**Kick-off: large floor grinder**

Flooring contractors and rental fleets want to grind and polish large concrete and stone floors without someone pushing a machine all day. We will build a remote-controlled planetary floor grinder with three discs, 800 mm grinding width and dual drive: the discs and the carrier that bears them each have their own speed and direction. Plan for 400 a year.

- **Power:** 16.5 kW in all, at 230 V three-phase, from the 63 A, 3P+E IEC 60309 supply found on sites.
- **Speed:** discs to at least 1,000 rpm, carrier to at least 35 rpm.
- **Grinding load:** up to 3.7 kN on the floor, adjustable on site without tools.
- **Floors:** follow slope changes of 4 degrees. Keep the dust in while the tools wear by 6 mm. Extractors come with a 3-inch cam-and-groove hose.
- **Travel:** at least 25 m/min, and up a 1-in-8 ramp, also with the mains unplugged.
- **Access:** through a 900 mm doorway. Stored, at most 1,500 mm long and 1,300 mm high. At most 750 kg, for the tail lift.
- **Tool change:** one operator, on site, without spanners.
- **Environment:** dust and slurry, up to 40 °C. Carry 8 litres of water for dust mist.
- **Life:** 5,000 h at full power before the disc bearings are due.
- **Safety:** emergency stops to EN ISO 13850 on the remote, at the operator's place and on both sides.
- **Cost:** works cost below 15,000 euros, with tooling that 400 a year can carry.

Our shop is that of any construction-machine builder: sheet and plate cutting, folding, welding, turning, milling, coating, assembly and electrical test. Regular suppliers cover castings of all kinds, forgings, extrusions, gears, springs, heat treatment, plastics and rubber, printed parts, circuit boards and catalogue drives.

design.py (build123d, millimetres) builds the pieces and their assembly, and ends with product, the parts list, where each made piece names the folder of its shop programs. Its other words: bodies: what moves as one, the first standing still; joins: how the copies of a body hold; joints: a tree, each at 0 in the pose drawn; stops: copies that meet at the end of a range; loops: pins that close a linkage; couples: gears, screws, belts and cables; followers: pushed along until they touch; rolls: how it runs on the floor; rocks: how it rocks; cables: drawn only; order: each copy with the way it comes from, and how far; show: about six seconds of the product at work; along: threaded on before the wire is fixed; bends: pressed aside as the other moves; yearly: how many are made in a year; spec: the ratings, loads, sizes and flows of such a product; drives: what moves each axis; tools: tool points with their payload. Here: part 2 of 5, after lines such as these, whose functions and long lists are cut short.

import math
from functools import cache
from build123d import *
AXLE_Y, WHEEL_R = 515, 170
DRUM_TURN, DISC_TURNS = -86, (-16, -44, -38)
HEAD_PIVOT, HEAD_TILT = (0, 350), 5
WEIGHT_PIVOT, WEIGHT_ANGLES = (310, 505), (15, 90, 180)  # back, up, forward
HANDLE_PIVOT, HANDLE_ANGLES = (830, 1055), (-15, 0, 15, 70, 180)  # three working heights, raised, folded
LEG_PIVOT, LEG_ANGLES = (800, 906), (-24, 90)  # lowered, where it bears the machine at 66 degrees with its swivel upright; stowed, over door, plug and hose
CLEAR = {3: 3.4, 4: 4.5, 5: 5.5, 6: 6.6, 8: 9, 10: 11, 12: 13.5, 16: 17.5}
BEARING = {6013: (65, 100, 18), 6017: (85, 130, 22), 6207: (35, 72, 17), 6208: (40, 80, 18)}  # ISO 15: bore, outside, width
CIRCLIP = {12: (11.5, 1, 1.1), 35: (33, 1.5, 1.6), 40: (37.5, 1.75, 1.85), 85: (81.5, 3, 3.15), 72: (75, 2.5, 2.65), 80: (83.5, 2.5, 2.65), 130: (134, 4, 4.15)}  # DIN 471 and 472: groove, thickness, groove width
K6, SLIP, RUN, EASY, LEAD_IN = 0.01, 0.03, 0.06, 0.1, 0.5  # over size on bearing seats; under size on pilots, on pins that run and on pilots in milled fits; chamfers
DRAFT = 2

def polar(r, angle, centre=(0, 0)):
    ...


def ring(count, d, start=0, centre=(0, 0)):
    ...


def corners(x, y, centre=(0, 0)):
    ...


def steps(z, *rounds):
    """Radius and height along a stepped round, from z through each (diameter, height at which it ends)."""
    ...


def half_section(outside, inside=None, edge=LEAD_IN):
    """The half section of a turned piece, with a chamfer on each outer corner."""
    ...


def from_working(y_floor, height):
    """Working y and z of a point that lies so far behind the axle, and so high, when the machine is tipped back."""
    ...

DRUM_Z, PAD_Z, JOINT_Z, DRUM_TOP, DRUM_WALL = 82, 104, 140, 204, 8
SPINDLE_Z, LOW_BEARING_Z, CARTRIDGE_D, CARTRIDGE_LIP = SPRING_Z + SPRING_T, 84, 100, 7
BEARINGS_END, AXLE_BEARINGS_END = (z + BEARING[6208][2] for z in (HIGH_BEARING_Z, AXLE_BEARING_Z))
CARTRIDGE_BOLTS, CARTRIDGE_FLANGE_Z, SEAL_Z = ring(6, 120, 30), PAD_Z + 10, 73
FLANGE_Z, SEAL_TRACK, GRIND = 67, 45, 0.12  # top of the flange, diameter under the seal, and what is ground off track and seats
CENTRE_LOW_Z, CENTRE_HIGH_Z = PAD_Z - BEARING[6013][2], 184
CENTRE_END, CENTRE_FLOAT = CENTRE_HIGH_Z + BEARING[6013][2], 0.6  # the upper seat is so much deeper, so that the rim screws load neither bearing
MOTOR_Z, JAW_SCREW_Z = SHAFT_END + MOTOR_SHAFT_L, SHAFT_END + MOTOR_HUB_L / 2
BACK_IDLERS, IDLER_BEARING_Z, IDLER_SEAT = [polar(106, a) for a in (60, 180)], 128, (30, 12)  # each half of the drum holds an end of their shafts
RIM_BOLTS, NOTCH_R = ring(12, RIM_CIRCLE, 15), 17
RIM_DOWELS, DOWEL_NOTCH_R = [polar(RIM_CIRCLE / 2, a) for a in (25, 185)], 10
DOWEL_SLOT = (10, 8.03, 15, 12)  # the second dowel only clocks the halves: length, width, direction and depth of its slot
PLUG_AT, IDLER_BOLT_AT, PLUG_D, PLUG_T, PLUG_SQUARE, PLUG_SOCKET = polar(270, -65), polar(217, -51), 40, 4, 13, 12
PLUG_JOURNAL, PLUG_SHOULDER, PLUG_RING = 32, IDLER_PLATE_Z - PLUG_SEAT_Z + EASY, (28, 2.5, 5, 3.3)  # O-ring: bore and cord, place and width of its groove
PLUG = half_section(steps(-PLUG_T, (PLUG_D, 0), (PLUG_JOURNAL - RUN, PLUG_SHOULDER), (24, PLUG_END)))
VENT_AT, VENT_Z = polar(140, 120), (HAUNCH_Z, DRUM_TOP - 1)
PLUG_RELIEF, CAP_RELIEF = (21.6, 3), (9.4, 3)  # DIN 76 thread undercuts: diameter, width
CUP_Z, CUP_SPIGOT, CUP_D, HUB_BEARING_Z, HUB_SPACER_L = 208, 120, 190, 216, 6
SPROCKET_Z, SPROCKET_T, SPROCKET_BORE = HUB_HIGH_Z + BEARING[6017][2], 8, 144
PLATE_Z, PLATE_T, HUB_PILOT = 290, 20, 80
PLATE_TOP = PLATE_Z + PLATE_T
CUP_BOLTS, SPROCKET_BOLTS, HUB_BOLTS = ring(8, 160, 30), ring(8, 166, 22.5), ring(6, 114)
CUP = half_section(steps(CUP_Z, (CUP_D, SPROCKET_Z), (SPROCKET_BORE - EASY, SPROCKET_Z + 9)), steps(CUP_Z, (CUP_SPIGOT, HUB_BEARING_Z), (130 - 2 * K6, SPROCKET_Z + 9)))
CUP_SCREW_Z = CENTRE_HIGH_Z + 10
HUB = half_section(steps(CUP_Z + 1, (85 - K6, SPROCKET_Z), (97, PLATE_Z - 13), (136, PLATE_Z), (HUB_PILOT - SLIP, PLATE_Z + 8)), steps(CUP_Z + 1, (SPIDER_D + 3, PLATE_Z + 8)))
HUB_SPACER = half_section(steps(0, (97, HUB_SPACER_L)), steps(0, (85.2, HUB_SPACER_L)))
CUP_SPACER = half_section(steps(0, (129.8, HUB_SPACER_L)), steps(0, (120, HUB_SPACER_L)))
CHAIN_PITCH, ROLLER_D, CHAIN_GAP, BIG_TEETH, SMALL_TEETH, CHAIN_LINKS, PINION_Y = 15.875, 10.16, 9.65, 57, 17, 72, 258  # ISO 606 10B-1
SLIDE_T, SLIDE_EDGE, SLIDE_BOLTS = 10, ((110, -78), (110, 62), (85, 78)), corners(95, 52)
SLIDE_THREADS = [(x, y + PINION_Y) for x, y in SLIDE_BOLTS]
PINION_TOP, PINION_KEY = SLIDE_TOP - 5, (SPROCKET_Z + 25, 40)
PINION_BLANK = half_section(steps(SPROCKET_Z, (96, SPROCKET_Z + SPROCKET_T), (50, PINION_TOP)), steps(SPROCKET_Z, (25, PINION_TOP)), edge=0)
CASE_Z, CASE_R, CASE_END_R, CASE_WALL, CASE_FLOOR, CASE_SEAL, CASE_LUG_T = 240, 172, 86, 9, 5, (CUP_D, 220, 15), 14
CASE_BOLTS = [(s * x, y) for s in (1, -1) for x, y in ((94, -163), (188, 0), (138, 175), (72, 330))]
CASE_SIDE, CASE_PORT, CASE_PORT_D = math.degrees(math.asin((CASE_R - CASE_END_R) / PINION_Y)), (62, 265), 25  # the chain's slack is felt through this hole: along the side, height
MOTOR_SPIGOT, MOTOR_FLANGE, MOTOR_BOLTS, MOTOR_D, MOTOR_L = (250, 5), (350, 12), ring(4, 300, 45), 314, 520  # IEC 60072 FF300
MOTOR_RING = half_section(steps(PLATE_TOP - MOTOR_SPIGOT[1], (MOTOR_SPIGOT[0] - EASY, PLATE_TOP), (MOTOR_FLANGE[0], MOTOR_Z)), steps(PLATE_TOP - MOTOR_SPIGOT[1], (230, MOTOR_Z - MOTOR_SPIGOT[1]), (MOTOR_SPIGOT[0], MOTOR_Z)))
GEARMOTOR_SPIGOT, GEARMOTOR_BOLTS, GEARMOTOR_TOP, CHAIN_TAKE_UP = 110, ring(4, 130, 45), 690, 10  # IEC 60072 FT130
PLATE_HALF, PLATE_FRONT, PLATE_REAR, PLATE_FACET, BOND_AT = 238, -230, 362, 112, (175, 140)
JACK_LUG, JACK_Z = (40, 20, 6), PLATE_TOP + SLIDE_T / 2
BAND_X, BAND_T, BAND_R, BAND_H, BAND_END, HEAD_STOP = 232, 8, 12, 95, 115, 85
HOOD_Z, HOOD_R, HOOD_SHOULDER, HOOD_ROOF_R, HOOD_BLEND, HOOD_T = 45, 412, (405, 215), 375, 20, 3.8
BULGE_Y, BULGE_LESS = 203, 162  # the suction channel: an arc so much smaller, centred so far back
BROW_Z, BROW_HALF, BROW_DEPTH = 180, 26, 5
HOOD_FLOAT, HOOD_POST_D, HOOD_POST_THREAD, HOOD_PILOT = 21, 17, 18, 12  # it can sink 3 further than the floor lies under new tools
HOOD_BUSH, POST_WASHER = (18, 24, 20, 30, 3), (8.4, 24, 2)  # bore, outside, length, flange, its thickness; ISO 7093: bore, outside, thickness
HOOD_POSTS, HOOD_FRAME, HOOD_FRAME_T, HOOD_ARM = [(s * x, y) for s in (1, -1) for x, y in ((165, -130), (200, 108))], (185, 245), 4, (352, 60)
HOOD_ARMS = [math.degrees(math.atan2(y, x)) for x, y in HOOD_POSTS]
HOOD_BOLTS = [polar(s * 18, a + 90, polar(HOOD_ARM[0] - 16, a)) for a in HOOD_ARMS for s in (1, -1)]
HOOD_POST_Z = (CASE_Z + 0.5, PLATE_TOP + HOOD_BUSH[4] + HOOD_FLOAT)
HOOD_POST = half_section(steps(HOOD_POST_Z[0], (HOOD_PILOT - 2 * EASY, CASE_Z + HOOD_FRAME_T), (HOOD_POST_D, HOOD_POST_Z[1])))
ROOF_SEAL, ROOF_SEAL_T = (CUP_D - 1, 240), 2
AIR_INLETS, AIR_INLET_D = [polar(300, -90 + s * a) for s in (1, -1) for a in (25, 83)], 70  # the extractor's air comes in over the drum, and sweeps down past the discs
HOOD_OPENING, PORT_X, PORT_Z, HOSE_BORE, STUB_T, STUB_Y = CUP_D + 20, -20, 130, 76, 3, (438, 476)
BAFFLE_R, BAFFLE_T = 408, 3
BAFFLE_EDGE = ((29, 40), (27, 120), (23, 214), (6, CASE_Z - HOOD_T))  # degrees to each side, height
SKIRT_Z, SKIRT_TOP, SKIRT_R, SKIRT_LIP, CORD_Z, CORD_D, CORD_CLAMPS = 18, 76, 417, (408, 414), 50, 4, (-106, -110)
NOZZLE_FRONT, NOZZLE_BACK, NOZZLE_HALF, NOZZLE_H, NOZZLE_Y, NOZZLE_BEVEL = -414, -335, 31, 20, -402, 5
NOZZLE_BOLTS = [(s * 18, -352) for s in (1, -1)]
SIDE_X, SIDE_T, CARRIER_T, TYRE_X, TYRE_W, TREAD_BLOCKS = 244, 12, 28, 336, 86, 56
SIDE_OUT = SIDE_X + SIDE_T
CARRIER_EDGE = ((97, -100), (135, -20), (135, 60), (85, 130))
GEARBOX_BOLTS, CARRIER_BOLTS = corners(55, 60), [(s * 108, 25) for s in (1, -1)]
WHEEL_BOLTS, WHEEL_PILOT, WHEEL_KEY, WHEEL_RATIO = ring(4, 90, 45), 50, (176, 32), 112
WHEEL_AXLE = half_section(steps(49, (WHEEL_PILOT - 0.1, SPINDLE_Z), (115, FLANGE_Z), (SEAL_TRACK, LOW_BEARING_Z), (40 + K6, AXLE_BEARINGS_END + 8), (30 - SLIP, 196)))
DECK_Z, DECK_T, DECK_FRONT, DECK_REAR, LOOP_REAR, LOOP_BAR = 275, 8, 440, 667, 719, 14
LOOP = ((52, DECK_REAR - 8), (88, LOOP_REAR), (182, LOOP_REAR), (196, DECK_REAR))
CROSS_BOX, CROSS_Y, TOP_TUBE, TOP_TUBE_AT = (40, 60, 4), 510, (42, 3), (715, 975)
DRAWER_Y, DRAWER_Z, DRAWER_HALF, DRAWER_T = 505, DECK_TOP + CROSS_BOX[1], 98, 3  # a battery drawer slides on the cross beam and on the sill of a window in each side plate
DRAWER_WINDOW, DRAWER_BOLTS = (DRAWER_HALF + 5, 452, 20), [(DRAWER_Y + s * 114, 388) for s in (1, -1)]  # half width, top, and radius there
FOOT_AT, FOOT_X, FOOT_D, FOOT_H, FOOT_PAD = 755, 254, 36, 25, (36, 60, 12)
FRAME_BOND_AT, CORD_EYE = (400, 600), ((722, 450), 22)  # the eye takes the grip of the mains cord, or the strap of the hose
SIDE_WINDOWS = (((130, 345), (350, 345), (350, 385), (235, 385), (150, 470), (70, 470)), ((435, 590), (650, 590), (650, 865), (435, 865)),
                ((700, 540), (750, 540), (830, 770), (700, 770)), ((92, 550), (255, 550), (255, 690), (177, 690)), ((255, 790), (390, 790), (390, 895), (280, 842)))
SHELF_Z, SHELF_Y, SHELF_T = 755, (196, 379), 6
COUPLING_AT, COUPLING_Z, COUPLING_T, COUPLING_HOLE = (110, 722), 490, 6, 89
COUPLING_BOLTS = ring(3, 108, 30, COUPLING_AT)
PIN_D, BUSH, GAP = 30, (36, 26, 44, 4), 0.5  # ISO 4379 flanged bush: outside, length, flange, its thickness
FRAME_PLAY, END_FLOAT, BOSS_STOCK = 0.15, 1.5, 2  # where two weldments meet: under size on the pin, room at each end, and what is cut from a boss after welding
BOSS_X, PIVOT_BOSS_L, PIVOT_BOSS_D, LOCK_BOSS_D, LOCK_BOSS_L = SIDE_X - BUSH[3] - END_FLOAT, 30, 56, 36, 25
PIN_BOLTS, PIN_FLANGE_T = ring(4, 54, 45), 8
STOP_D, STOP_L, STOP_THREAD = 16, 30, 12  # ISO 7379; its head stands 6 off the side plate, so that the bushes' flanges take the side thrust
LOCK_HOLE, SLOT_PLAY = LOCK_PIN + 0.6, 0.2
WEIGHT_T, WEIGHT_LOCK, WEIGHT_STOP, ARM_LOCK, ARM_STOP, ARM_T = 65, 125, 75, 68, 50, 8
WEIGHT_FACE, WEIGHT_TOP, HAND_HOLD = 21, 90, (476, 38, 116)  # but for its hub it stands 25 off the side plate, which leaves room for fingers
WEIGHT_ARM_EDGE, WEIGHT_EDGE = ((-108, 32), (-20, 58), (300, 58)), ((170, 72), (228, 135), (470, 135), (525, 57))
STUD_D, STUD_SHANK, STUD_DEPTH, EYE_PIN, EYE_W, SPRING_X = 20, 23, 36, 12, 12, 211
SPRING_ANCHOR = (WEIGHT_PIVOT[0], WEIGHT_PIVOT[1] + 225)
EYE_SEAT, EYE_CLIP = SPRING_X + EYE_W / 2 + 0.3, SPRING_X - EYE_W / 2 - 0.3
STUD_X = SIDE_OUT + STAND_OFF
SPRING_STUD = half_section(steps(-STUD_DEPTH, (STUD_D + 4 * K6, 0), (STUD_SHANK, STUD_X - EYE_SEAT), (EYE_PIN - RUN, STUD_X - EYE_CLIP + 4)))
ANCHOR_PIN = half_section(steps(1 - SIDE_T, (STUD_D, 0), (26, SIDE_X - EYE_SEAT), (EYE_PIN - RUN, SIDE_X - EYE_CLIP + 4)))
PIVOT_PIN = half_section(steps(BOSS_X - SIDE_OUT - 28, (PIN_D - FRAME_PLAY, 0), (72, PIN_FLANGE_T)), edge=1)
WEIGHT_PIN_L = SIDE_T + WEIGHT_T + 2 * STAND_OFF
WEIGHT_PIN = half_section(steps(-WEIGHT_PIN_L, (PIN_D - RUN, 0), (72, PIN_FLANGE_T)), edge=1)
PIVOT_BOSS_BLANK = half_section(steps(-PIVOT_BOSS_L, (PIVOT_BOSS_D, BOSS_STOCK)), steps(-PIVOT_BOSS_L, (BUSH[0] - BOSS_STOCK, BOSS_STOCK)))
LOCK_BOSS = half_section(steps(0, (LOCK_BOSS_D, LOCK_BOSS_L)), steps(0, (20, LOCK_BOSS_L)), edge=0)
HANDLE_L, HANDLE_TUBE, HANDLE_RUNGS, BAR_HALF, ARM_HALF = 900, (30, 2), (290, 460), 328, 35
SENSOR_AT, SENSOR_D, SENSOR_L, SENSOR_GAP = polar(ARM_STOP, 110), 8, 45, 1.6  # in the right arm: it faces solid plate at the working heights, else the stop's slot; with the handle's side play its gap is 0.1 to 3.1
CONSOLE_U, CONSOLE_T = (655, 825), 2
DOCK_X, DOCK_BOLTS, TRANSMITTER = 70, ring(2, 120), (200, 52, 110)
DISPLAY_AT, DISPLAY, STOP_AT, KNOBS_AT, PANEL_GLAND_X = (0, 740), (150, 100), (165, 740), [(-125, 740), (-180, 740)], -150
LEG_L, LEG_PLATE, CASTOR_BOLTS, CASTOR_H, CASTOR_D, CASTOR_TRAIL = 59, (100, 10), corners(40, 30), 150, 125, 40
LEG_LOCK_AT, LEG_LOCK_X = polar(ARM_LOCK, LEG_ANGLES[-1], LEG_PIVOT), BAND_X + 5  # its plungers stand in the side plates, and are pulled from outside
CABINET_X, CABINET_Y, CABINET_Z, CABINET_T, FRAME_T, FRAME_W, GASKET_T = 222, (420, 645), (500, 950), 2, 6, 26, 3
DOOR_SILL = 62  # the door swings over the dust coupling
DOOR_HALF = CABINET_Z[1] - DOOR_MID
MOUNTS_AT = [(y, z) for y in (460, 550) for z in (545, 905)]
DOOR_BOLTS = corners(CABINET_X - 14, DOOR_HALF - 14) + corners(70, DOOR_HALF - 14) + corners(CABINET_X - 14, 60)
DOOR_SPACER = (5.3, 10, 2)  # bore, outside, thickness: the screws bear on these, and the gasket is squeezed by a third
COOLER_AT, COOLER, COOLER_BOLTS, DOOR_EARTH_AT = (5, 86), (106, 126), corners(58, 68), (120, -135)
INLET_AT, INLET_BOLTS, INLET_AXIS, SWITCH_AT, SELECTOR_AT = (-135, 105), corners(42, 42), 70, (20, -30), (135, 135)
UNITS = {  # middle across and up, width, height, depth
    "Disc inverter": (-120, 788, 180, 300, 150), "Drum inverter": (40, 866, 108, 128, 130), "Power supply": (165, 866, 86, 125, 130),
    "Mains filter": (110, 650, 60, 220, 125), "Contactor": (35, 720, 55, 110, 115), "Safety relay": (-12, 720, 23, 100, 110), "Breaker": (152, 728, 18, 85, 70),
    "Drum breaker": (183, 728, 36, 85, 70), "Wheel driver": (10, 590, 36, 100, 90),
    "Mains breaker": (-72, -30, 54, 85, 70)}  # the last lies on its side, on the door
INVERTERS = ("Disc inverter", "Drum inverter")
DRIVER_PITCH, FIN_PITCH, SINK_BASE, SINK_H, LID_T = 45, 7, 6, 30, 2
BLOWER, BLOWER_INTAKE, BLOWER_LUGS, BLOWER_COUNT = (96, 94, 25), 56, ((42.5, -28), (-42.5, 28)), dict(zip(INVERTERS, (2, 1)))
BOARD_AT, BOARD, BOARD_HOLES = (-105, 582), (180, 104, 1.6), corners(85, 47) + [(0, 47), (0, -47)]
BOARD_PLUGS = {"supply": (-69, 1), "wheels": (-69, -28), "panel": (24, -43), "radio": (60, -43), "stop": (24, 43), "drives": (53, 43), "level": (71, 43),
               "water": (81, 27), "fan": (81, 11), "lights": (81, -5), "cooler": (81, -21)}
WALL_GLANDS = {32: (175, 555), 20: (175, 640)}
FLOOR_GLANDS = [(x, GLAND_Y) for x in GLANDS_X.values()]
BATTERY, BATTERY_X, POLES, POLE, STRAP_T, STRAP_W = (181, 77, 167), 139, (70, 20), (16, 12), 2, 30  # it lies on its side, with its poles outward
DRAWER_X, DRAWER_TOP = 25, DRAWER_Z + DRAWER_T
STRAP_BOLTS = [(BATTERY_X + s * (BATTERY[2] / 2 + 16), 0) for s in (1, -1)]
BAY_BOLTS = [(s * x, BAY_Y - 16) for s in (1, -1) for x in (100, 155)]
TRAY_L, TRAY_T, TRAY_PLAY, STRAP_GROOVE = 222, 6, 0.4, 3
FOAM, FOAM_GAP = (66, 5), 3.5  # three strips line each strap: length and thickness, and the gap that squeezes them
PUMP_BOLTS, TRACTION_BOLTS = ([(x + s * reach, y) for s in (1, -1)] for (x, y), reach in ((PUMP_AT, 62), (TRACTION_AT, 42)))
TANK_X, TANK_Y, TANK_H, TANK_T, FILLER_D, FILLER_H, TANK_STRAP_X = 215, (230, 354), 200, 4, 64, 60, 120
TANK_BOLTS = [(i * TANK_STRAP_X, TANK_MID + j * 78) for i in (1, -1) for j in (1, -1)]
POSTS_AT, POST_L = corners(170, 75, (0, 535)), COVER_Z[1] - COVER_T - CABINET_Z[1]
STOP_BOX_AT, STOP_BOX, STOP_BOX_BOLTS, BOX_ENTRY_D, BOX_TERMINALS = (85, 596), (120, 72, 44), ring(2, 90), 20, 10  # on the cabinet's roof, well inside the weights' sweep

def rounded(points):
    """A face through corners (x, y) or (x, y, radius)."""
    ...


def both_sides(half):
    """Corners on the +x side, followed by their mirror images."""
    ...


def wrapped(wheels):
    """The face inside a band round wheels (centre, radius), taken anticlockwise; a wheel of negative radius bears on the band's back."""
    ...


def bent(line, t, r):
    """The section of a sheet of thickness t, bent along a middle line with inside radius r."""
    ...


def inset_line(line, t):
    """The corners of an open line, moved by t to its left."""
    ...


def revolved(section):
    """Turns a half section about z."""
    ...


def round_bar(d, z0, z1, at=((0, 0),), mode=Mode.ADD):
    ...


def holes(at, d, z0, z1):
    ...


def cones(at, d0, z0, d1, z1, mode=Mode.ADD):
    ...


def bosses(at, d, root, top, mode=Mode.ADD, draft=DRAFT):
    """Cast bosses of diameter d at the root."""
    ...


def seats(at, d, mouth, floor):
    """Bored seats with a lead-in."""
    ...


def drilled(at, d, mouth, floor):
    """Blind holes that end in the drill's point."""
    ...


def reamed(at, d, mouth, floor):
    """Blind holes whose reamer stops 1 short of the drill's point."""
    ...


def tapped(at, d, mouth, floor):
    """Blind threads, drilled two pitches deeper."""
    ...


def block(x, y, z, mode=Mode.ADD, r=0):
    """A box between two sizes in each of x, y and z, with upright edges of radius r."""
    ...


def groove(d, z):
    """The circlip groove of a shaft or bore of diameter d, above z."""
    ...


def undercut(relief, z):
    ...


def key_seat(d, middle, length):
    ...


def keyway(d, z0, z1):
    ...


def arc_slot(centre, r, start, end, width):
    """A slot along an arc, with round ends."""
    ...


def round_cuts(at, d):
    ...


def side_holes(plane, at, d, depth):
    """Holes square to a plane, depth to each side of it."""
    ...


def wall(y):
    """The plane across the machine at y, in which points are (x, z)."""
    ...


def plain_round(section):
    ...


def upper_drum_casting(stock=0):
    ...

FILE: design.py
def make_upper_drum():
    with BuildPart() as drum:
        add(upper_drum_casting())
        holes([(0, 0)], CUP_D + 10, CUP_Z, CUP_Z + 3)
        revolved(half_section(steps(CUP_Z - 2, (CUP_SPIGOT - EASY, CUP_Z + 3))))
        seats([(0, 0)], BEARING[6013][1], CENTRE_HIGH_Z, CENTRE_END + CENTRE_FLOAT)
        holes([(0, 0)], 90, CENTRE_END, CUP_Z + 3)
        holes(CUP_BOLTS, CLEAR[10], CENTRE_HIGH_Z, CUP_Z)
        holes(CUP_BOLTS, 18, CENTRE_HIGH_Z, CUP_SCREW_Z)
        seats(BACK_IDLERS, IDLER_SEAT[0], CENTRE_HIGH_Z, CENTRE_HIGH_Z + IDLER_SEAT[1])
        holes([VENT_AT], 22, VENT_Z[1], DRUM_TOP)
        holes([VENT_AT], 10, *VENT_Z)
        holes(RIM_BOLTS, 8, JOINT_Z, DRUM_TOP)
        holes(RIM_DOWELS[:1], DOWEL_SLOT[1], JOINT_Z, DRUM_TOP)
        with BuildSketch(Plane.XY.offset(JOINT_Z)), Locations(RIM_DOWELS[1]):
            SlotOverall(*DOWEL_SLOT[:3])
        extrude(amount=DOWEL_SLOT[3], mode=Mode.SUBTRACT)
    return drum.part


def make_plug():
    """The pivot of the belt's tensioner, screwed into the idler plate up to its shoulder; its socket takes a 1/2 inch square drive."""
    bore, _, z, width = PLUG_RING
    with BuildPart() as plug:
        revolved(PLUG)
        undercut(PLUG_RELIEF, PLUG_SHOULDER)
        undercut((bore, width), z)
        drilled([(0, 0)], PLUG_SQUARE, -PLUG_T, PLUG_SOCKET + 3 - PLUG_T)
        block(*[(-PLUG_SQUARE / 2, PLUG_SQUARE / 2)] * 2, (-PLUG_T, PLUG_SOCKET - PLUG_T), Mode.SUBTRACT)
    return plug.part


# ================================================================ drum bearing and chain drive
def make_bearing_cup():
    with BuildPart() as cup:
        revolved(CUP)
        groove(130, SPROCKET_Z)
        tapped(CUP_BOLTS, 10, CUP_Z, CUP_Z + 20)
        tapped(SPROCKET_BOLTS, 8, SPROCKET_Z, SPROCKET_Z - 16)
    return cup.part


def make_hub():
    with BuildPart() as hub:
        revolved(HUB)
        groove(85, HUB_BEARING_Z - CIRCLIP[85][2])
        holes(HUB_BOLTS, 10, PLATE_Z - 13, PLATE_Z)
    return hub.part


def make_hub_spacer():
    return plain_round(HUB_SPACER)


def make_cup_spacer():
    return plain_round(CUP_SPACER)


def pitch_radius(teeth):
    return CHAIN_PITCH / 2 / math.sin(math.pi / teeth)


def sprocket_face(teeth):
    """A roller seat on +x, flanks struck from the neighbouring rollers, and a land at each tip."""
    seat, half = ROLLER_D / 2 + 0.15, 180 / teeth
    flank, rise = CHAIN_PITCH - seat, 24
    here, next_roller = polar(pitch_radius(teeth), 0), polar(pitch_radius(teeth), 2 * half)
    up = [polar(flank, half - 90 + a, next_roller) for a in (0, rise / 2, rise)]
    down = [polar(flank, half + 90 - a, here) for a in (rise, rise / 2, 0)]
    tooth = [Edge.make_three_point_arc(polar(seat, -90 - half, here), polar(seat, 180, here), up[0]), Edge.make_three_point_arc(*up), Edge.make_line(up[2], down[0]), Edge.make_three_point_arc(*down)]
    return Face(Wire([edge.rotate(Axis.Z, 2 * half * k) for k in range(teeth) for edge in tooth]))


def make_drum_sprocket():
    with BuildPart() as sprocket:
        with BuildSketch():
            add(sprocket_face(BIG_TEETH).rotate(Axis.Z, -90 - DRUM_TURN))  # a seat lies straight ahead, under the chain's first roller
            round_cuts([(0, 0)], SPROCKET_BORE)
            round_cuts(SPROCKET_BOLTS, CLEAR[8])
        extrude(amount=SPROCKET_T)
    return sprocket.part


def make_drive_sprocket():
    with BuildPart() as sprocket:
        revolved(PINION_BLANK)
        extrude(Pos(0, 0, SPROCKET_Z) * sprocket_face(SMALL_TEETH), PINION_TOP - SPROCKET_Z, (0, 0, 1), mode=Mode.INTERSECT)
        keyway(25, SPROCKET_Z, PINION_TOP)
    return sprocket.part


def make_chain():
    big, small = pitch_radius(BIG_TEETH), pitch_radius(SMALL_TEETH)
    on_big = [polar(big, -90 + 360 * k / BIG_TEETH) for k in range(19)]
    on_small = [polar(small, 90 - 360 * k / SMALL_TEETH, (0, PINION_Y)) for k in range(3, -1, -1)]
    span = CHAIN_LINKS // 2 - len(on_big) - len(on_small) + 2
    half = on_big + [tuple(a + (b - a) * k / span for a, b in zip(on_big[-1], on_small[0])) for k in range(1, span)] + on_small
    middle = SPROCKET_Z + SPROCKET_T / 2
    with BuildPart() as chain:
        with BuildSketch(*[Plane.XY.offset(z) for z in (middle + CHAIN_GAP / 2, middle - CHAIN_GAP / 2 - 3.3)]):
            add(wrapped([((0, 0), big + 7), ((0, PINION_Y), small + 7)]))
            add(wrapped([((0, 0), big - 7), ((0, PINION_Y), small - 7)]), mode=Mode.SUBTRACT)
        extrude(amount=3.3)
        round_bar(ROLLER_D, middle - 6, middle + 6, half + [(-x, y) for x, y in half[1:-1]])
    return chain.part


CASE_WALL_PLANE = Plane((*polar(CASE_R, CASE_SIDE), 0), (*polar(1, CASE_SIDE + 90), 0), (*polar(1, CASE_SIDE), 0))


def case_outline(z, grow):
    return Pos(0, 0, z) * wrapped([((0, 0), CASE_R + grow), ((0, PINION_Y), CASE_END_R + grow)])


def chain_case_casting(stock=0):
    """A tray that shuts the chain in under the motor plate."""
    slope = math.tan(math.radians(DRAFT))
    bottom, top, floor = CASE_Z - stock, PLATE_Z + stock, CASE_Z + CASE_FLOOR
    with BuildPart() as casting:
        loft([case_outline(z, (z - PLATE_Z) * slope) for z in (bottom, top)], ruled=True)
        for x, y in CASE_BOLTS:
            loft([Pos(0, 0, z) * wrapped([((x, y), 14 + (z - PLATE_Z) * slope), ((0.7 * x, y - 0.3 * (y - min(max(y, 0), PINION_Y))), 26 + (z - PLATE_Z) * slope)]) for z in (PLATE_Z - CASE_LUG_T - 2, top)], ruled=True)
        loft([case_outline(z, (z - PLATE_Z) * slope - CASE_WALL) for z in (floor, top)], ruled=True, mode=Mode.SUBTRACT)
        bosses([(0, 0)], CASE_SEAL[1] + 20, floor - 1, CASE_Z + CASE_SEAL[2])
        cones([(0, 0)], CASE_SEAL[1] - 10, bottom, CASE_SEAL[1] - 8, CASE_Z + CASE_SEAL[2], Mode.SUBTRACT)
    return casting.part


def make_chain_case():
    with BuildPart() as case:
        add(chain_case_casting())
        seats([(0, 0)], CASE_SEAL[1], CASE_Z, CASE_Z + CASE_SEAL[2])
        holes(CASE_BOLTS, CLEAR[8], CASE_Z, PLATE_Z)
        holes(CASE_BOLTS, 15, PLATE_Z - CASE_LUG_T - 2, PLATE_Z - CASE_LUG_T)
        side_holes(CASE_WALL_PLANE, [CASE_PORT], CASE_PORT_D, 15)
    return case.part


def make_motor_plate():
    """The drive sprocket goes in and out through its window."""
    with BuildPart() as plate:
        with BuildSketch(Plane.XY.offset(PLATE_Z)):
            add(rounded(both_sides([(PLATE_HALF - PLATE_FACET - 4, PLATE_FRONT - 6, 15), (PLATE_HALF, PLATE_FRONT + PLATE_FACET - 2, 15), (PLATE_HALF, BAND_END + 10, 15), (85, PLATE_REAR, 30)])))
            round_cuts([(0, 0)], HUB_PILOT)
            round_cuts(HUB_BOLTS, CLEAR[10])
            round_cuts(MOTOR_BOLTS, 16)
            round_cuts(CASE_BOLTS, 8)
            round_cuts([BOND_AT], 6)
            round_cuts(HOOD_POSTS, HOOD_BUSH[1])
            round_cuts(SLIDE_THREADS, 10)
            with Locations((0, PINION_Y + CHAIN_TAKE_UP / 2)):
                RectangleRounded(GEARMOTOR_SPIGOT, GEARMOTOR_SPIGOT + CHAIN_TAKE_UP, 9, mode=Mode.SUBTRACT)
        extrude(amount=PLATE_T)
        seats([(0, 0)], MOTOR_SPIGOT[0], PLATE_TOP, PLATE_TOP - MOTOR_SPIGOT[1])
    return plate.part


def make_motor_ring():
    """It raises the motor by what its shaft needs, and clears the heads of the hub's screws."""
    with BuildPart() as piece:
        revolved(MOTOR_RING)
        holes(MOTOR_BOLTS, CLEAR[16], PLATE_TOP, MOTOR_Z)
    return piece.part


def make_motor_slide():
    """It carries the gearmotor, and a jack screw draws it back in its slots to take up the chain, with the chain case shut."""
    with BuildPart() as slide:
        with BuildSketch(Plane.XY.offset(PLATE_TOP)):
            add(rounded(both_sides([(*p, 10) for p in SLIDE_EDGE])))
            round_cuts([(0, 0)], GEARMOTOR_SPIGOT + 0.6)
            round_cuts(GEARMOTOR_BOLTS, CLEAR[8])
            with Locations(*[(x, y - CHAIN_TAKE_UP / 2) for x, y in SLIDE_BOLTS]):
                SlotCenterToCenter(CHAIN_TAKE_UP, CLEAR[10], rotation=90, mode=Mode.SUBTRACT)
        extrude(amount=SLIDE_T)
        side_holes(wall(SLIDE_EDGE[-1][1]), [(0, JACK_Z)], 6, 30)
    return slide.part


def make_jack_lug():
    """It stands on the motor plate's rear edge, astride the jack screw"""
    w, h, t = JACK_LUG
    with BuildPart() as lug:
        with BuildSketch():
            add(rounded(both_sides([(w / 2, 0), (w / 2 - 6, h, 6)])))
            SlotCenterToCenter(SLIDE_T, CLEAR[6], rotation=90, mode=Mode.SUBTRACT)
        extrude(amount=t)
    return lug.part


BAND_LINE = both_sides([(BAND_X - BAND_T / 2, BAND_END), (BAND_X - BAND_T / 2, PLATE_FRONT + PLATE_FACET + 2), (BAND_X - PLATE_FACET - 2, PLATE_FRONT + BAND_T / 2)])


def make_motor_bracket():
    """A faceted band round the motor, in which the head hangs."""
    with BuildPart() as band:
        extrude(Pos(0, 0, PLATE_TOP) * bent(BAND_LINE, BAND_T, BAND_R), BAND_H, (0, 0, 1))
        side_holes(Plane.YZ, [HEAD_PIVOT], PIVOT_BOSS_D + 0.2, SIDE_X)
        side_holes(Plane.YZ, [polar(HEAD_STOP, 0, HEAD_PIVOT)], STOP_THREAD, SIDE_X)
    return band.part


# ================================================================ hood
def egg(r, z):
    """The hood's outline: round in front, and drawn out to the suction channel at the rear."""
    return Pos(0, 0, z) * wrapped([((0, 0), r), ((0, BULGE_Y), r - BULGE_LESS)])


def hood_radius(z):
    return HOOD_R + (HOOD_SHOULDER[0] - HOOD_R) * (z - HOOD_Z) / (HOOD_SHOULDER[1] - HOOD_Z)


def hood_body(inset=0, bottom=HOOD_Z):
    """The hood as a solid, or the room inside it; a shallow brow is let into its front."""
    foot, *upper, _ = inset_line([(hood_radius(bottom), bottom), HOOD_SHOULDER, (HOOD_ROOF_R, CASE_Z), (0, CASE_Z)], inset)
    with BuildPart() as body:
        loft([egg(foot[0], bottom), *(egg(*point) for point in upper)], ruled=True)
        fillet([edge for edge in body.edges() if edge.bounding_box().size.Z < 0.01 and edge.center().Z > HOOD_Z + 1], HOOD_BLEND - inset)
        back = round(BROW_DEPTH / (1 - math.cos(math.radians(BROW_HALF))))
        line = inset_line([(hood_radius(z) + back + out, z) for z, out in ((BROW_Z - 12, 7), (BROW_Z + 4, -BROW_DEPTH), (CASE_Z, -BROW_DEPTH))], inset)
        brow = rounded([*line, (HOOD_R + back + 20, line[-1][1]), (HOOD_R + back + 20, line[0][1])])
        revolve(Pos(0, back) * Rot(0, 0, -94 - BROW_HALF) * (Plane.XZ * brow), Axis((0, back, 0), (0, 0, 1)), 2 * BROW_HALF + 8, mode=Mode.SUBTRACT)
    return body.part


def make_hood():
    with BuildPart() as hood:
        add(hood_body())
        add(hood_body(HOOD_T, HOOD_Z - 1), mode=Mode.SUBTRACT)
        holes([(0, 0)], HOOD_OPENING, CASE_Z - 10, CASE_Z)
        holes(HOOD_POSTS, POST_WASHER[1] + 2, CASE_Z - 10, CASE_Z)
        holes(AIR_INLETS, AIR_INLET_D, CASE_Z - 10, CASE_Z)
        holes(HOOD_BOLTS + NOZZLE_BOLTS, CLEAR[6], CASE_Z - 10, CASE_Z)
        side_holes(wall(STUB_Y[0]), [(PORT_X, PORT_Z)], HOSE_BORE + 0.2, 30)
    return hood.part


def make_hood_frame():
    """A horseshoe round the chain case. It carries the four posts, and its arms hold the hood's roof near the shoulder"""
    reach, width = HOOD_ARM
    with BuildPart() as frame:
        with BuildSketch(Plane.XY.offset(CASE_Z)):
            add(arc_slot((0, 0), sum(HOOD_FRAME) / 2, HOOD_ARMS[3], HOOD_ARMS[1] + 360, HOOD_FRAME[1] - HOOD_FRAME[0]))
            add([Rot(0, 0, a) * rounded([(HOOD_FRAME[0] + 25, s * (width / 2 - 3)) for s in (1, -1)] + [(reach, s * width / 2, 10) for s in (-1, 1)]) for a in HOOD_ARMS])
            round_cuts(HOOD_POSTS, HOOD_PILOT)
            round_cuts(HOOD_BOLTS, 6)
        extrude(amount=HOOD_FRAME_T)
    return frame.part

def make_hood_post():
    """Its pilot places it in the frame. It has 1 mm of play in a short bush, so that the hood can tilt by 2 degrees, more than its float allows, without cocking"""
    with BuildPart() as post:
        revolved(HOOD_POST)
        for end, way in zip(HOOD_POST_Z, (1, -1)):
            tapped([(0, 0)], 8, end, end + HOOD_POST_THREAD * way)
    return post.part


def make_roof_seal():
    """Glued under the hood's roof; its edge wipes the bearing cup at every height of the hood"""
    with BuildPart() as seal:
        with BuildSketch():
            Circle(ROOF_SEAL[1] / 2)
            Circle(ROOF_SEAL[0] / 2, mode=Mode.SUBTRACT)
        extrude(amount=ROOF_SEAL_T)
    return seal.part


def make_baffle():
    """It carries the round wall on past the suction channel, so that air is drawn in along the floor."""
    wedges = [Pos(0, 0, z) * rounded(both_sides([polar(r, 90 - angle) for r in (300, 560)])) for angle, z in BAFFLE_EDGE]
    with BuildPart() as baffle:
        round_bar(2 * (BAFFLE_R + BAFFLE_T), 0, CASE_Z)
        holes([(0, 0)], 2 * BAFFLE_R, 0, CASE_Z)
        loft(wedges, ruled=True, mode=Mode.INTERSECT)
    return baffle.part


def tube(d, t, z0, z1):
    with BuildPart() as piece:
        round_bar(d, z0, z1)
        holes([(0, 0)], d - 2 * t, z0, z1)
    return piece.part


def make_hose_stub():
    """It takes a 3 inch hose."""
    return tube(HOSE_BORE, STUB_T, 0, STUB_Y[1] - STUB_Y[0])


SKIRT_OUTSIDE = [(SKIRT_LIP[1], SKIRT_Z), (SKIRT_R, SKIRT_Z + 12), (SKIRT_R, CORD_Z - 3), (SKIRT_R - 2, CORD_Z - 1), (SKIRT_R - 2.5, SKIRT_TOP)]
SKIRT_INSIDE = [(SKIRT_LIP[0], SKIRT_Z), (HOOD_R - HOOD_T, HOOD_Z - 1), (HOOD_R - 1.5, HOOD_Z), (HOOD_R - 1.4, SKIRT_TOP)]


def make_skirt():
    """A rubber ring stretched over the hood's rim, with a ledge for the cord that holds it; in work its lip rides on the floor."""
    with BuildPart() as skirt:
        loft([egg(*point) for point in SKIRT_OUTSIDE], ruled=True)
        loft([egg(*point) for point in SKIRT_INSIDE], ruled=True, mode=Mode.SUBTRACT)
    return skirt.part


def make_skirt_cord():
    path = egg(SKIRT_R - 2 + CORD_D / 2, CORD_Z).outer_wire()
    with BuildPart() as cord:
        with BuildSketch(Plane(path @ 0, z_dir=path % 0)):
            Circle(CORD_D / 2)
        sweep(path=path)
    return cord.part


def make_cord_clamp():
    """A saddle and two nuts, with the cord's free end; x points outward from the cord, y along it."""
    with BuildPart() as clamp:
        block((0.2, 7), (-7, 7), (-10, 10), r=2)
        side_holes(Plane.XZ, [(-0.05, 0)], CORD_D + 0.1, 10)
        for z in (-5.5, 5.5):
            extrude(Plane.YZ.offset(7) * rounded(ring(6, 8, 0, (0, z))), 3.2, (1, 0, 0))
            with Locations(Plane.YZ.offset(10)), Locations((0, z)):
                Cylinder(2, 6)
        with Locations(Plane((4.5, 6, 0), z_dir=(0.02, 1, 0.25))):
            Cylinder(1.5, 38, align=(Align.CENTER, Align.CENTER, Align.MIN))
    return clamp.part


def make_nozzle_holder():
    with BuildPart() as holder:
        edge = [(NOZZLE_HALF - 11, NOZZLE_FRONT, 2), (NOZZLE_HALF, NOZZLE_FRONT + 11, 2), (NOZZLE_HALF, NOZZLE_BACK, 5)]
        extrude(Pos(0, 0, CASE_Z) * rounded(both_sides(edge)), NOZZLE_H, (0, 0, 1))
        for s in (1, -1):
            bevel = [(s * (NOZZLE_HALF - NOZZLE_BEVEL), CASE_Z), (s * NOZZLE_HALF, CASE_Z), (s * NOZZLE_HALF, CASE_Z + NOZZLE_BEVEL)]
            extrude(wall(NOZZLE_BACK) * rounded(bevel), NOZZLE_BACK - NOZZLE_FRONT, mode=Mode.SUBTRACT)
        holes([(0, NOZZLE_Y)], 10, CASE_Z, CASE_Z + NOZZLE_H)
        holes(NOZZLE_BOLTS, 6, CASE_Z, CASE_Z + NOZZLE_H)
    return holder.part


# ================================================================ frame
def pivot_cuts(pivot, lock, angles, stop, stop_turn, stop_d):
    """In a side plate: the pin's seat and screws, the lock holes, and the slot whose ends take the load before the lock does."""
    short = math.degrees(SLOT_PLAY / stop)
    round_cuts([pivot], PIN_D + 0.2)
    round_cuts([(pivot[0] + u, pivot[1] + v) for u, v in PIN_BOLTS], 8)
    if lock:
        round_cuts([polar(lock, a, pivot) for a in angles], LOCK_HOLE)
    add(arc_slot(pivot, stop, angles[0] + stop_turn + short, angles[-1] + stop_turn - short, stop_d + 2 * SLOT_PLAY), mode=Mode.SUBTRACT)


PIVOTS = [(HEAD_PIVOT, 0, (-HEAD_TILT, HEAD_TILT), HEAD_STOP, 0, STOP_D), (WEIGHT_PIVOT, WEIGHT_LOCK, WEIGHT_ANGLES, WEIGHT_STOP, 180, STUD_SHANK),
          (HANDLE_PIVOT, ARM_LOCK, HANDLE_ANGLES, ARM_STOP, 180, STOP_D), (LEG_PIVOT, 0, LEG_ANGLES, ARM_STOP, 180, STOP_D)]


def about_axle(points):
    return [(AXLE_Y + u, WHEEL_R + v) for u, v in points]


def make_side_plate():
    """Drawn in y and z. An arm reaches over the hood to the head, and a diagonal rises to the handle."""
    lobe = about_axle([(-CARRIER_EDGE[1][0], CARRIER_EDGE[1][1]), (-CARRIER_EDGE[0][0], CARRIER_EDGE[0][1]), *CARRIER_EDGE[:2]])
    back, (half, lintel, corner) = FOOT_H + FOOT_PAD[2], DRAWER_WINDOW
    edge = [(-55, 295, 30), (lobe[0][0], 295, 25), *((*p, 8) for p in lobe), (*from_working(130, 44), 60), (*from_working(FOOT_AT - 80, back), 60), (*from_working(FOOT_AT + 50, back), 20),
            (HANDLE_PIVOT[0] + 85, 1138, 83), (HANDLE_PIVOT[0] - 85, 1138, 83), (HANDLE_PIVOT[0] - 85, 1020, 20), (400, 945, 60), (225, 860, 80), (-55, 400, 40)]
    with BuildPart() as plate:
        with BuildSketch():
            add(rounded(edge))
            add([rounded([(*p, 15) for p in window]) for window in SIDE_WINDOWS], mode=Mode.SUBTRACT)
            add(Pos(DRAWER_Y, 0) * rounded(both_sides([(half, DRAWER_Z, 4), (half, lintel, corner)])), mode=Mode.SUBTRACT)
            round_cuts(DRAWER_BOLTS, 8)
            for pivot in PIVOTS:
                pivot_cuts(*pivot)
            round_cuts(about_axle([(0, 0)]), CARTRIDGE_D + 1)
            round_cuts(about_axle(GEARBOX_BOLTS), CLEAR[10])
            round_cuts(about_axle(CARRIER_BOLTS), 10)
            round_cuts(MOUNTS_AT, CLEAR[6])
            round_cuts([FRAME_BOND_AT], 6)
            round_cuts([CORD_EYE[0]], CORD_EYE[1])
            round_cuts([SPRING_ANCHOR], STUD_D + 0.2)
            round_cuts([LEG_LOCK_AT], LOCK_BOSS_D + 0.2)
        extrude(amount=SIDE_T)
    return plate.part


def make_deck():
    """The floor of the service bay; its two loops guard the hose and the cables, and are the steps for tipping it back."""
    with BuildPart() as deck:
        with BuildSketch():
            add(rounded(both_sides([(SIDE_X, DECK_FRONT), (SIDE_X, DECK_REAR), (*LOOP[3], 6), (*LOOP[2], 14), (*LOOP[1], 14), (*LOOP[0], 20), (42, 620, 20)])))
            window = [(LOOP[0][0] + 22, DECK_REAR + 2, 4), (LOOP[1][0] + 8, LOOP_REAR - LOOP_BAR, 5), (LOOP[2][0] - 11, LOOP_REAR - LOOP_BAR, 5), (LOOP[3][0] - 15, DECK_REAR + 2, 4)]
            add([rounded([(s * x, y, r) for x, y, r in window]) for s in (1, -1)], mode=Mode.SUBTRACT)
            round_cuts(BAY_BOLTS, 6)
            round_cuts(PUMP_BOLTS + TRACTION_BOLTS, 5)
        extrude(amount=DECK_T)
    return deck.part


def make_cross_beam():
    w, h, t = CROSS_BOX
    with BuildPart() as beam:
        with BuildSketch(Plane.YZ):
            RectangleRounded(w, h, 2 * t)
            RectangleRounded(w - 2 * t, h - 2 * t, t, mode=Mode.SUBTRACT)
        extrude(amount=SIDE_X, both=True)
    return beam.part


def make_top_tube():
    return tube(*TOP_TUBE, -SIDE_X, SIDE_X)


SHELF_LINE = [(SHELF_Y[0] + SHELF_T / 2, SHELF_Z - 38), (SHELF_Y[0] + SHELF_T / 2, SHELF_Z - SHELF_T / 2), (SHELF_Y[1], SHELF_Z - SHELF_T / 2)]


def make_tank_shelf():
    with BuildPart() as shelf:
        extrude(Plane.YZ * bent(SHELF_LINE, SHELF_T, SHELF_T), SIDE_X, both=True)
        holes(TANK_BOLTS, 6, SHELF_Z - SHELF_T, SHELF_Z)
    return shelf.part


def make_foot_pad():
    with BuildPart() as pad:
        with BuildSketch():
            RectangleRounded(*FOOT_PAD[:2], 8)
            Circle(4, mode=Mode.SUBTRACT)
        extrude(amount=FOOT_PAD[2])
    return pad.part


def make_coupling_bracket():
    x, y = COUPLING_AT
    with BuildPart() as bracket:
        with BuildSketch():
            add(rounded([(SIDE_X, y - 62), (SIDE_X, y + 10), (x + 85, y + 10, 10), (x + 60, y + 56, 20), (x - 66, y + 56, 30), (x - 66, y - 66, 30), (x + 60, y - 66, 10)]))
            round_cuts([COUPLING_AT], COUPLING_HOLE)
            round_cuts(COUPLING_BOLTS, 6)
        extrude(amount=COUPLING_T)
    return bracket.part


def carrier_casting(stock=0):
    """The faceted block inboard of each tyre."""
    def outline(z, inset):
        return Pos(0, 0, z) * rounded(both_sides([(u - inset, v - inset * math.copysign(k in (0, 3), v), 8) for k, (u, v) in enumerate(CARRIER_EDGE)]))
    slope = math.tan(math.radians(DRAFT))
    with BuildPart() as casting:
        loft([outline(z, z * slope - stock / 8) for z in (-stock, CARRIER_T + stock)], ruled=True)
        cones([(0, 0)], CARTRIDGE_D - 10, -stock, CARTRIDGE_D - 7, CARRIER_T + stock, Mode.SUBTRACT)
    return casting.part


def make_wheel_carrier():
    with BuildPart() as carrier:
        add(carrier_casting())
        seats([(0, 0)], CARTRIDGE_D, CARRIER_T, 0)
        tapped(CARTRIDGE_BOLTS, 8, CARRIER_T, CARRIER_T - 14)
        holes(GEARBOX_BOLTS + CARRIER_BOLTS, CLEAR[10], 0, CARRIER_T)
        holes(GEARBOX_BOLTS + CARRIER_BOLTS, 18, CARRIER_T - 9, CARRIER_T)
    return carrier.part


def make_wheel_axle():
    with BuildPart() as axle:
        revolved(WHEEL_AXLE)
        groove(40, AXLE_BEARINGS_END)
        holes(WHEEL_BOLTS, 10, SPINDLE_Z, FLANGE_Z)
        key_seat(30, *WHEEL_KEY)
    return axle.part


# ================================================================ pivots, weights, handle and transport wheel
def make_pivot_pin():
    with BuildPart() as pin:
        revolved(PIVOT_PIN)
        holes(PIN_BOLTS, CLEAR[8], 0, PIN_FLANGE_T)
    return pin.part


def make_weight_pin():
    with BuildPart() as pin:
        revolved(WEIGHT_PIN)
        holes(PIN_BOLTS, CLEAR[8], 0, PIN_FLANGE_T)
        tapped([(0, 0)], 12, -WEIGHT_PIN_L, 24 - WEIGHT_PIN_L)
    return pin.part


def make_pivot_boss():
    """Faced and bored after welding, in line with its twin."""
    with BuildPart() as boss:
        revolved(PIVOT_BOSS_BLANK)
        holes([(0, 0)], PIVOT_BOSS_D + 1, 0, BOSS_STOCK)
        seats([(0, 0)], BUSH[0], 0, -PIVOT_BOSS_L)
    return boss.part


def make_lock_boss():
    """Tapped M20 x 1.5 for an index plunger."""
    return plain_round(LOCK_BOSS)


def weight_casting(stock=0):
    """x runs from the pivot to the hand hold; the lock's knob lies in a recess of the arm, whose tail carries the gas spring's stud."""
    def outline(edge, z, inset):
        loop = [*((u, -v) for u, v in edge), *edge[::-1]]
        return Pos(0, 0, z) * rounded([(*p, 20) for p in inset_line([loop[-1], *loop, loop[0]], inset)[1:-1]])

    def recess(z, grow):
        return Pos(0, 0, z) * rounded([(WEIGHT_LOCK + u * (28 + grow), v * (28 + grow), 8 + grow / 2) for u, v in corners(1, 1)])

    def hand_hold(z, grow):
        middle, width, length = HAND_HOLD
        return Pos(0, 0, z) * rounded([(*p, 14 + grow) for p in corners(width / 2 + grow, length / 2 + grow, (middle, 0))])

    def hub(z, inset):
        return Pos(0, 0, z) * wrapped([((-WEIGHT_STOP, 0), 28 - inset), ((0, 0), 44 - inset), ((WEIGHT_LOCK, 0), 28 - inset), ((0, 0), 44 - inset)])
    with BuildPart() as casting:
        arm_top, floor = WEIGHT_T - 3, LOCK_BOSS_L + 2
        loft([outline(WEIGHT_ARM_EDGE, WEIGHT_FACE, 0), outline(WEIGHT_ARM_EDGE, arm_top, 2)], ruled=True)
        loft([outline(WEIGHT_EDGE, WEIGHT_FACE, 0), outline(WEIGHT_EDGE, WEIGHT_TOP - 12, 3), outline(WEIGHT_EDGE, WEIGHT_TOP, 12)], ruled=True)
        loft([hub(WEIGHT_FACE, 0), hub(-stock, 1 + stock / WEIGHT_FACE)], ruled=True)
        bosses([(0, 0)], 64, arm_top, WEIGHT_T + stock)
        loft([recess(z, 0.4 * (z - floor)) for z in (floor, arm_top)], ruled=True, mode=Mode.SUBTRACT)
        loft([hand_hold(z, (z - WEIGHT_FACE) / 20) for z in (WEIGHT_FACE, WEIGHT_TOP)], ruled=True, mode=Mode.SUBTRACT)
    return casting.part


def make_weight():
    with BuildPart() as weight:
        add(weight_casting())
        seats([(0, 0)], BUSH[0], 0, WEIGHT_T)
        cones([(0, 0)], BUSH[0], WEIGHT_T - LEAD_IN, BUSH[0] + 2 * LEAD_IN, WEIGHT_T, Mode.SUBTRACT)
        holes([(WEIGHT_LOCK, 0)], 20, 0, WEIGHT_T)
        holes([(WEIGHT_LOCK, 0)], 36, LOCK_BOSS_L, WEIGHT_T)
        reamed([(-WEIGHT_STOP, 0)], STUD_D, 0, STUD_DEPTH + 5)
    return weight.part


def eye_pin(section, clip):
    with BuildPart() as pin:
        revolved(section)
        groove(EYE_PIN, clip)
    return pin.part


def make_spring_stud():
    """It runs in a slot of the side plate, whose ends stop the weight; the gas spring's rod pushes on its end."""
    return eye_pin(SPRING_STUD, STUD_X - EYE_CLIP)


def make_spring_anchor():
    return eye_pin(ANCHOR_PIN, SIDE_X - EYE_CLIP)


def arm_cuts():
    round_cuts([(0, 0)], PIVOT_BOSS_D + 0.2)
    round_cuts([(-ARM_STOP, 0)], STOP_THREAD)


def make_handle_arm():
    with BuildPart() as arm:
        with BuildSketch():
            add(wrapped([((0, 0), 65), ((170, 0), ARM_HALF - 1)]))
            with Locations((HANDLE_L / 2, 0)):
                SlotCenterToCenter(HANDLE_L, 2 * ARM_HALF)
            arm_cuts()
            round_cuts([(ARM_LOCK, 0)], LOCK_BOSS_D + 0.2)
            round_cuts([(HANDLE_L, 0)], HANDLE_TUBE[0] + 0.2)
            round_cuts([SENSOR_AT], SENSOR_D)
            with Locations((375, 0), (555, 0)):
                SlotOverall(110, 28, mode=Mode.SUBTRACT)
        extrude(amount=ARM_T)
    return arm.part


def make_handle_rung():
    return tube(*HANDLE_TUBE, ARM_T - BAND_X, BAND_X - ARM_T)


def make_handlebar():
    return tube(*HANDLE_TUBE, -BAR_HALF, BAR_HALF)


CONSOLE_LINE = [(CONSOLE_U[0], 4 - ARM_HALF), (CONSOLE_U[0], ARM_HALF - 3), (CONSOLE_U[1], ARM_HALF - 3), (CONSOLE_U[1], 4 - ARM_HALF)]
CONSOLE_FACE = ARM_HALF - 3 + CONSOLE_T / 2
CONSOLE_BOLTS = corners(DISPLAY[0] / 2 - 8, DISPLAY[1] / 2 - 8, DISPLAY_AT)


def make_console():
    with BuildPart() as console:
        extrude(Plane.YZ * bent(CONSOLE_LINE, CONSOLE_T, CONSOLE_T), BAND_X - ARM_T, both=True)
        block((-55, 55), (DISPLAY_AT[1] - 32, DISPLAY_AT[1] + 32), (0, ARM_HALF), Mode.SUBTRACT, 4)
        holes(CONSOLE_BOLTS, CLEAR[5], 0, ARM_HALF)
        holes([STOP_AT, *KNOBS_AT], 22.3, 0, ARM_HALF)  # IEC 60947-5-1 22 mm
        side_holes(wall(CONSOLE_U[0]), [(PANEL_GLAND_X, 0)], 20.3, 5)
        side_holes(wall(CONSOLE_U[0]), [(DOCK_X + x, 0) for x, _ in DOCK_BOLTS], CLEAR[5], 5)
    return console.part


def make_leg_arm():
    with BuildPart() as arm:
        with BuildSketch():
            Circle(ARM_LOCK + 15)
            arm_cuts()
            round_cuts([polar(ARM_LOCK, LEG_ANGLES[-1] - a) for a in LEG_ANGLES], LOCK_HOLE)
        extrude(amount=ARM_T)
    return arm.part


def make_castor_plate():
    with BuildPart() as plate:
        with BuildSketch():
            Rectangle(2 * (BAND_X - ARM_T), LEG_PLATE[0])
            round_cuts(CASTOR_BOLTS, 8)
        extrude(amount=LEG_PLATE[1])
    return plate.part


# ================================================================ cabinet, service bay, tank and cover
def unit_bolts(name, x=None, z=None):
    """The studs of a unit on the cabinet's wall, about its middle or about x and z."""
    _, _, w, h, _ = UNITS[name]
    centre = (x or 0, z or 0)
    return corners(w / 2 - 8, h / 2 - 10, centre) if name in INVERTERS else [(centre[0], centre[1] + s * (h / 2 + 8)) for s in (1, -1)]


def sink_bolts(name, x=0, z=0):
    """The threads in an inverter's cold plate."""
    return corners(*(half - 7 for half in cold_plate(name)), (x, z))


def cold_plate(name):
    """Half the width and height of the plate that an inverter puts through the wall."""
    return UNITS[name][2] / 2 - 16, UNITS[name][3] / 2 - 16


UNIT_PLACES = [(name, *UNITS[name][:2]) for name in list(UNITS)[:-1]] + [("Wheel driver", UNITS["Wheel driver"][0] + DRIVER_PITCH, UNITS["Wheel driver"][1])]
UNIT_BOLTS = [p for place in UNIT_PLACES for p in unit_bolts(*place)]
SINK_BOLTS = [p for name in INVERTERS for p in sink_bolts(name, *UNITS[name][:2])]
BREAKER_BOLTS = [(UNITS["Mains breaker"][0] + v, UNITS["Mains breaker"][1]) for _, v in unit_bolts("Mains breaker")]
STANDOFFS_AT = [(BOARD_AT[0] - u, BOARD_AT[1] + v) for u, v in BOARD_HOLES]
EARTH_AT = (170, 600)
CABINET_LINE = both_sides([(CABINET_X - CABINET_T / 2, CABINET_Y[1]), (CABINET_X - CABINET_T / 2, CABINET_Y[0] + CABINET_T / 2)])


def make_cabinet_shell():
    with BuildPart() as shell:
        extrude(Pos(0, 0, CABINET_Z[0] + FRAME_T) * bent(CABINET_LINE, CABINET_T, CABINET_T), CABINET_Z[1] - CABINET_Z[0] - 2 * FRAME_T, (0, 0, 1))
        side_holes(wall(CABINET_Y[0]), UNIT_BOLTS, 5, 5)
        side_holes(wall(CABINET_Y[0]), STANDOFFS_AT, 4.2, 5)
        side_holes(wall(CABINET_Y[0]), [EARTH_AT], CLEAR[6], 5)
        for name in INVERTERS:
            window = corners(*(half + 1 for half in cold_plate(name)), UNITS[name][:2])
            extrude(wall(CABINET_Y[0]) * rounded([(*p, 4) for p in window]), 5, both=True, mode=Mode.SUBTRACT)
        for d, at in WALL_GLANDS.items():
            side_holes(wall(CABINET_Y[0]), [at], d + 0.3, 5)
        side_holes(Plane.YZ, MOUNTS_AT, CLEAR[6], SIDE_X)
    return shell.part


def on_boxes(at):
    """Points of the right stop box, and those of the left one."""
    return [(s * (STOP_BOX_AT[0] + u), STOP_BOX_AT[1] + v) for s in (1, -1) for u, v in at]


def cabinet_end(*cuts):
    with BuildPart() as end:
        with BuildSketch():
            add(rounded(both_sides([(CABINET_X, CABINET_Y[0], 2 * CABINET_T), (CABINET_X, CABINET_Y[1])])))
            for at, d in cuts:
                round_cuts(at, d)
        extrude(amount=FRAME_T)
    return end.part


def make_cabinet_floor():
    return cabinet_end((FLOOR_GLANDS, 20))


def make_cabinet_roof():
    return cabinet_end((POSTS_AT, 6), (on_boxes([(0, 0)]), BOX_ENTRY_D), (on_boxes(STOP_BOX_BOLTS), CLEAR[5]))


def door_frame(t, d, sill=0):
    with BuildPart() as frame:
        with BuildSketch():
            with Locations((0, sill / 2)):
                RectangleRounded(2 * CABINET_X, 2 * DOOR_HALF + sill, 2)
            RectangleRounded(2 * (CABINET_X - FRAME_W), 2 * (DOOR_HALF - FRAME_W), 10, mode=Mode.SUBTRACT)
            round_cuts(DOOR_BOLTS, d)
        extrude(amount=t)
    return frame.part


def make_door_frame():
    return door_frame(FRAME_T, 5, DOOR_SILL)


def make_door_gasket():
    """Closed-cell EPDM foam, drawn at its free thickness."""
    return door_frame(GASKET_T, DOOR_SPACER[1] + 0.5)


def make_door():
    """With its screws out it swings open on two hinges, under the stowed transport leg."""
    with BuildPart() as door:
        with BuildSketch():
            RectangleRounded(2 * CABINET_X, 2 * DOOR_HALF, 6)
            round_cuts(BREAKER_BOLTS, 5)
            round_cuts(DOOR_BOLTS + [(x + u, y + v) for (x, y), bolts in ((INLET_AT, INLET_BOLTS), (COOLER_AT, COOLER_BOLTS)) for u, v in bolts], CLEAR[5])
            round_cuts([DOOR_EARTH_AT], CLEAR[6])
            with Locations(COOLER_AT):
                RectangleRounded(COOLER[0] + 2, COOLER[1] + 2, 4, mode=Mode.SUBTRACT)
            round_cuts([INLET_AT], 72)
            round_cuts([SWITCH_AT, SELECTOR_AT], 22.3)
        extrude(amount=CABINET_T)
    return door.part


def sink_outline(name, stock=0):
    """Two lanes between the fins leave room for the screws."""
    half, lane = UNITS[name][2] / 2, sink_bolts(name)[0][0]
    most = int((half - 2) // FIN_PITCH)
    places = [x for x in range(-most * FIN_PITCH, most * FIN_PITCH + 1, FIN_PITCH) if abs(abs(x) - lane) > FIN_PITCH]
    fins = [(x + u, v) for x in places for u, v in ((-1.5, SINK_BASE), (-1, SINK_H), (1, SINK_H), (1.5, SINK_BASE))]
    return [(half, -stock), (-half, -stock), (-half, SINK_BASE), *fins, (half, SINK_BASE)]


def heat_sink(name):
    """Outside the sealed cabinet: its milled face is screwed on to the inverter's cold plate, with paste, and stays clear of the wall."""
    with BuildPart() as sink:
        extrude(rounded(sink_outline(name)), UNITS[name][3] / 2, (0, 0, 1), both=True)
        side_holes(Plane.XZ, sink_bolts(name), CLEAR[5], SINK_BASE + 1)
    return sink.part


def make_heat_sink():
    return heat_sink(INVERTERS[0])


def make_small_heat_sink():
    return heat_sink(INVERTERS[1])


def blowers_at(name):
    """Side by side under the inverter's heat sink."""
    x, z, _, h, _ = UNITS[name]
    return [(x + (k - (BLOWER_COUNT[name] - 1) / 2) * (BLOWER[0] + 1), z - h / 2 - BLOWER[1] / 2 - 1) for k in range(BLOWER_COUNT[name])]


def sink_lid(name):
    """It closes the channels between the fins, and carries the blowers that drive air up them; it comes off for cleaning without the heat sink."""
    x, z, w, h, _ = UNITS[name]
    half, top, bottom = max(w, BLOWER_COUNT[name] * (BLOWER[0] + 4)) / 2, z + h / 2, z - h / 2 - BLOWER[1] - 2
    with BuildPart() as lid:
        with BuildSketch():
            add(rounded([(*p, 6) for p in corners(half, (top - bottom) / 2, (x, (top + bottom) / 2))]))
            round_cuts(blowers_at(name), BLOWER_INTAKE)
            round_cuts(sink_bolts(name, x, z) + [(a + u, b + v) for a, b in blowers_at(name) for u, v in BLOWER_LUGS], CLEAR[5])
        extrude(amount=LID_T)
    return lid.part


def make_sink_lid():
    return sink_lid(INVERTERS[0])


def make_small_sink_lid():
    return sink_lid(INVERTERS[1])


def make_main_board():
    with BuildPart() as board:
        with BuildSketch():
            Rectangle(*BOARD[:2])
            round_cuts(BOARD_HOLES, 3.2)
            round_cuts([(BOARD_PLUGS[name][0] - 3.2, BOARD_PLUGS[name][1] + s * 8) for name in ("supply", "wheels") for s in (1, -1)], 3)  # pegs of the Mega-Fit plugs
        extrude(amount=BOARD[2])
    return board.part


def strap_line(width, height):
    side = width / 2 + FOAM_GAP + STRAP_T / 2
    return both_sides([(width / 2 + 25, STRAP_T / 2), (side, STRAP_T / 2), (side, height + FOAM_GAP + STRAP_T / 2)])


BATTERY_HOOP, TANK_HOOP = (BATTERY[2], BATTERY[1] - TRAY_T), (TANK_Y[1] - TANK_Y[0], TANK_H - STRAP_GROOVE)
DRAWER_LINE = [(DRAWER_X, DRAWER_Z + DRAWER_T / 2), (SIDE_OUT + DRAWER_T / 2, DRAWER_Z + DRAWER_T / 2), (SIDE_OUT + DRAWER_T / 2, DRAWER_WINDOW[1] + 6)]


def make_battery_drawer():
    """With the weight forward and two screws out, it is drawn out over the tyre by its finger slot; the leads are slack enough to be undone outside."""
    (half, lintel, corner), (bolt_y, bolt_z) = DRAWER_WINDOW, DRAWER_BOLTS[0]
    ear, foot = bolt_y - DRAWER_Y + 11, DRAWER_Z + 10
    front = [(DRAWER_HALF, DRAWER_Z), (DRAWER_HALF, foot), (ear, foot, 6), (ear, bolt_z + 15, 6), (half + 6, bolt_z + 22), (half + 6, lintel + 6, corner + 6)]
    with BuildPart() as drawer:
        extrude(Plane.XZ * bent(DRAWER_LINE, DRAWER_T, DRAWER_T), ear, both=True)
        with BuildSketch(Plane.YZ):
            add(rounded(both_sides(front)))
            round_cuts([(y - DRAWER_Y, z) for y, z in DRAWER_BOLTS], CLEAR[8])
            with Locations((0, lintel - 16)):
                SlotOverall(80, 20, mode=Mode.SUBTRACT)
        extrude(amount=SIDE_OUT + DRAWER_T, mode=Mode.INTERSECT)
        holes(STRAP_BOLTS, CLEAR[6], DRAWER_Z, DRAWER_TOP)
    return drawer.part


def make_battery_tray():
    """Welded on the drawer's floor."""
    with BuildPart() as tray:
        with BuildSketch():
            with Locations((BATTERY_X, 0)):
                RectangleRounded(TRAY_L, 2 * DRAWER_HALF, 6)
                RectangleRounded(BATTERY[2] + 2 * TRAY_PLAY, BATTERY[0] + 2 * TRAY_PLAY, 1, mode=Mode.SUBTRACT)
            round_cuts(STRAP_BOLTS, 6)
        extrude(amount=TRAY_T)
    return tray.part
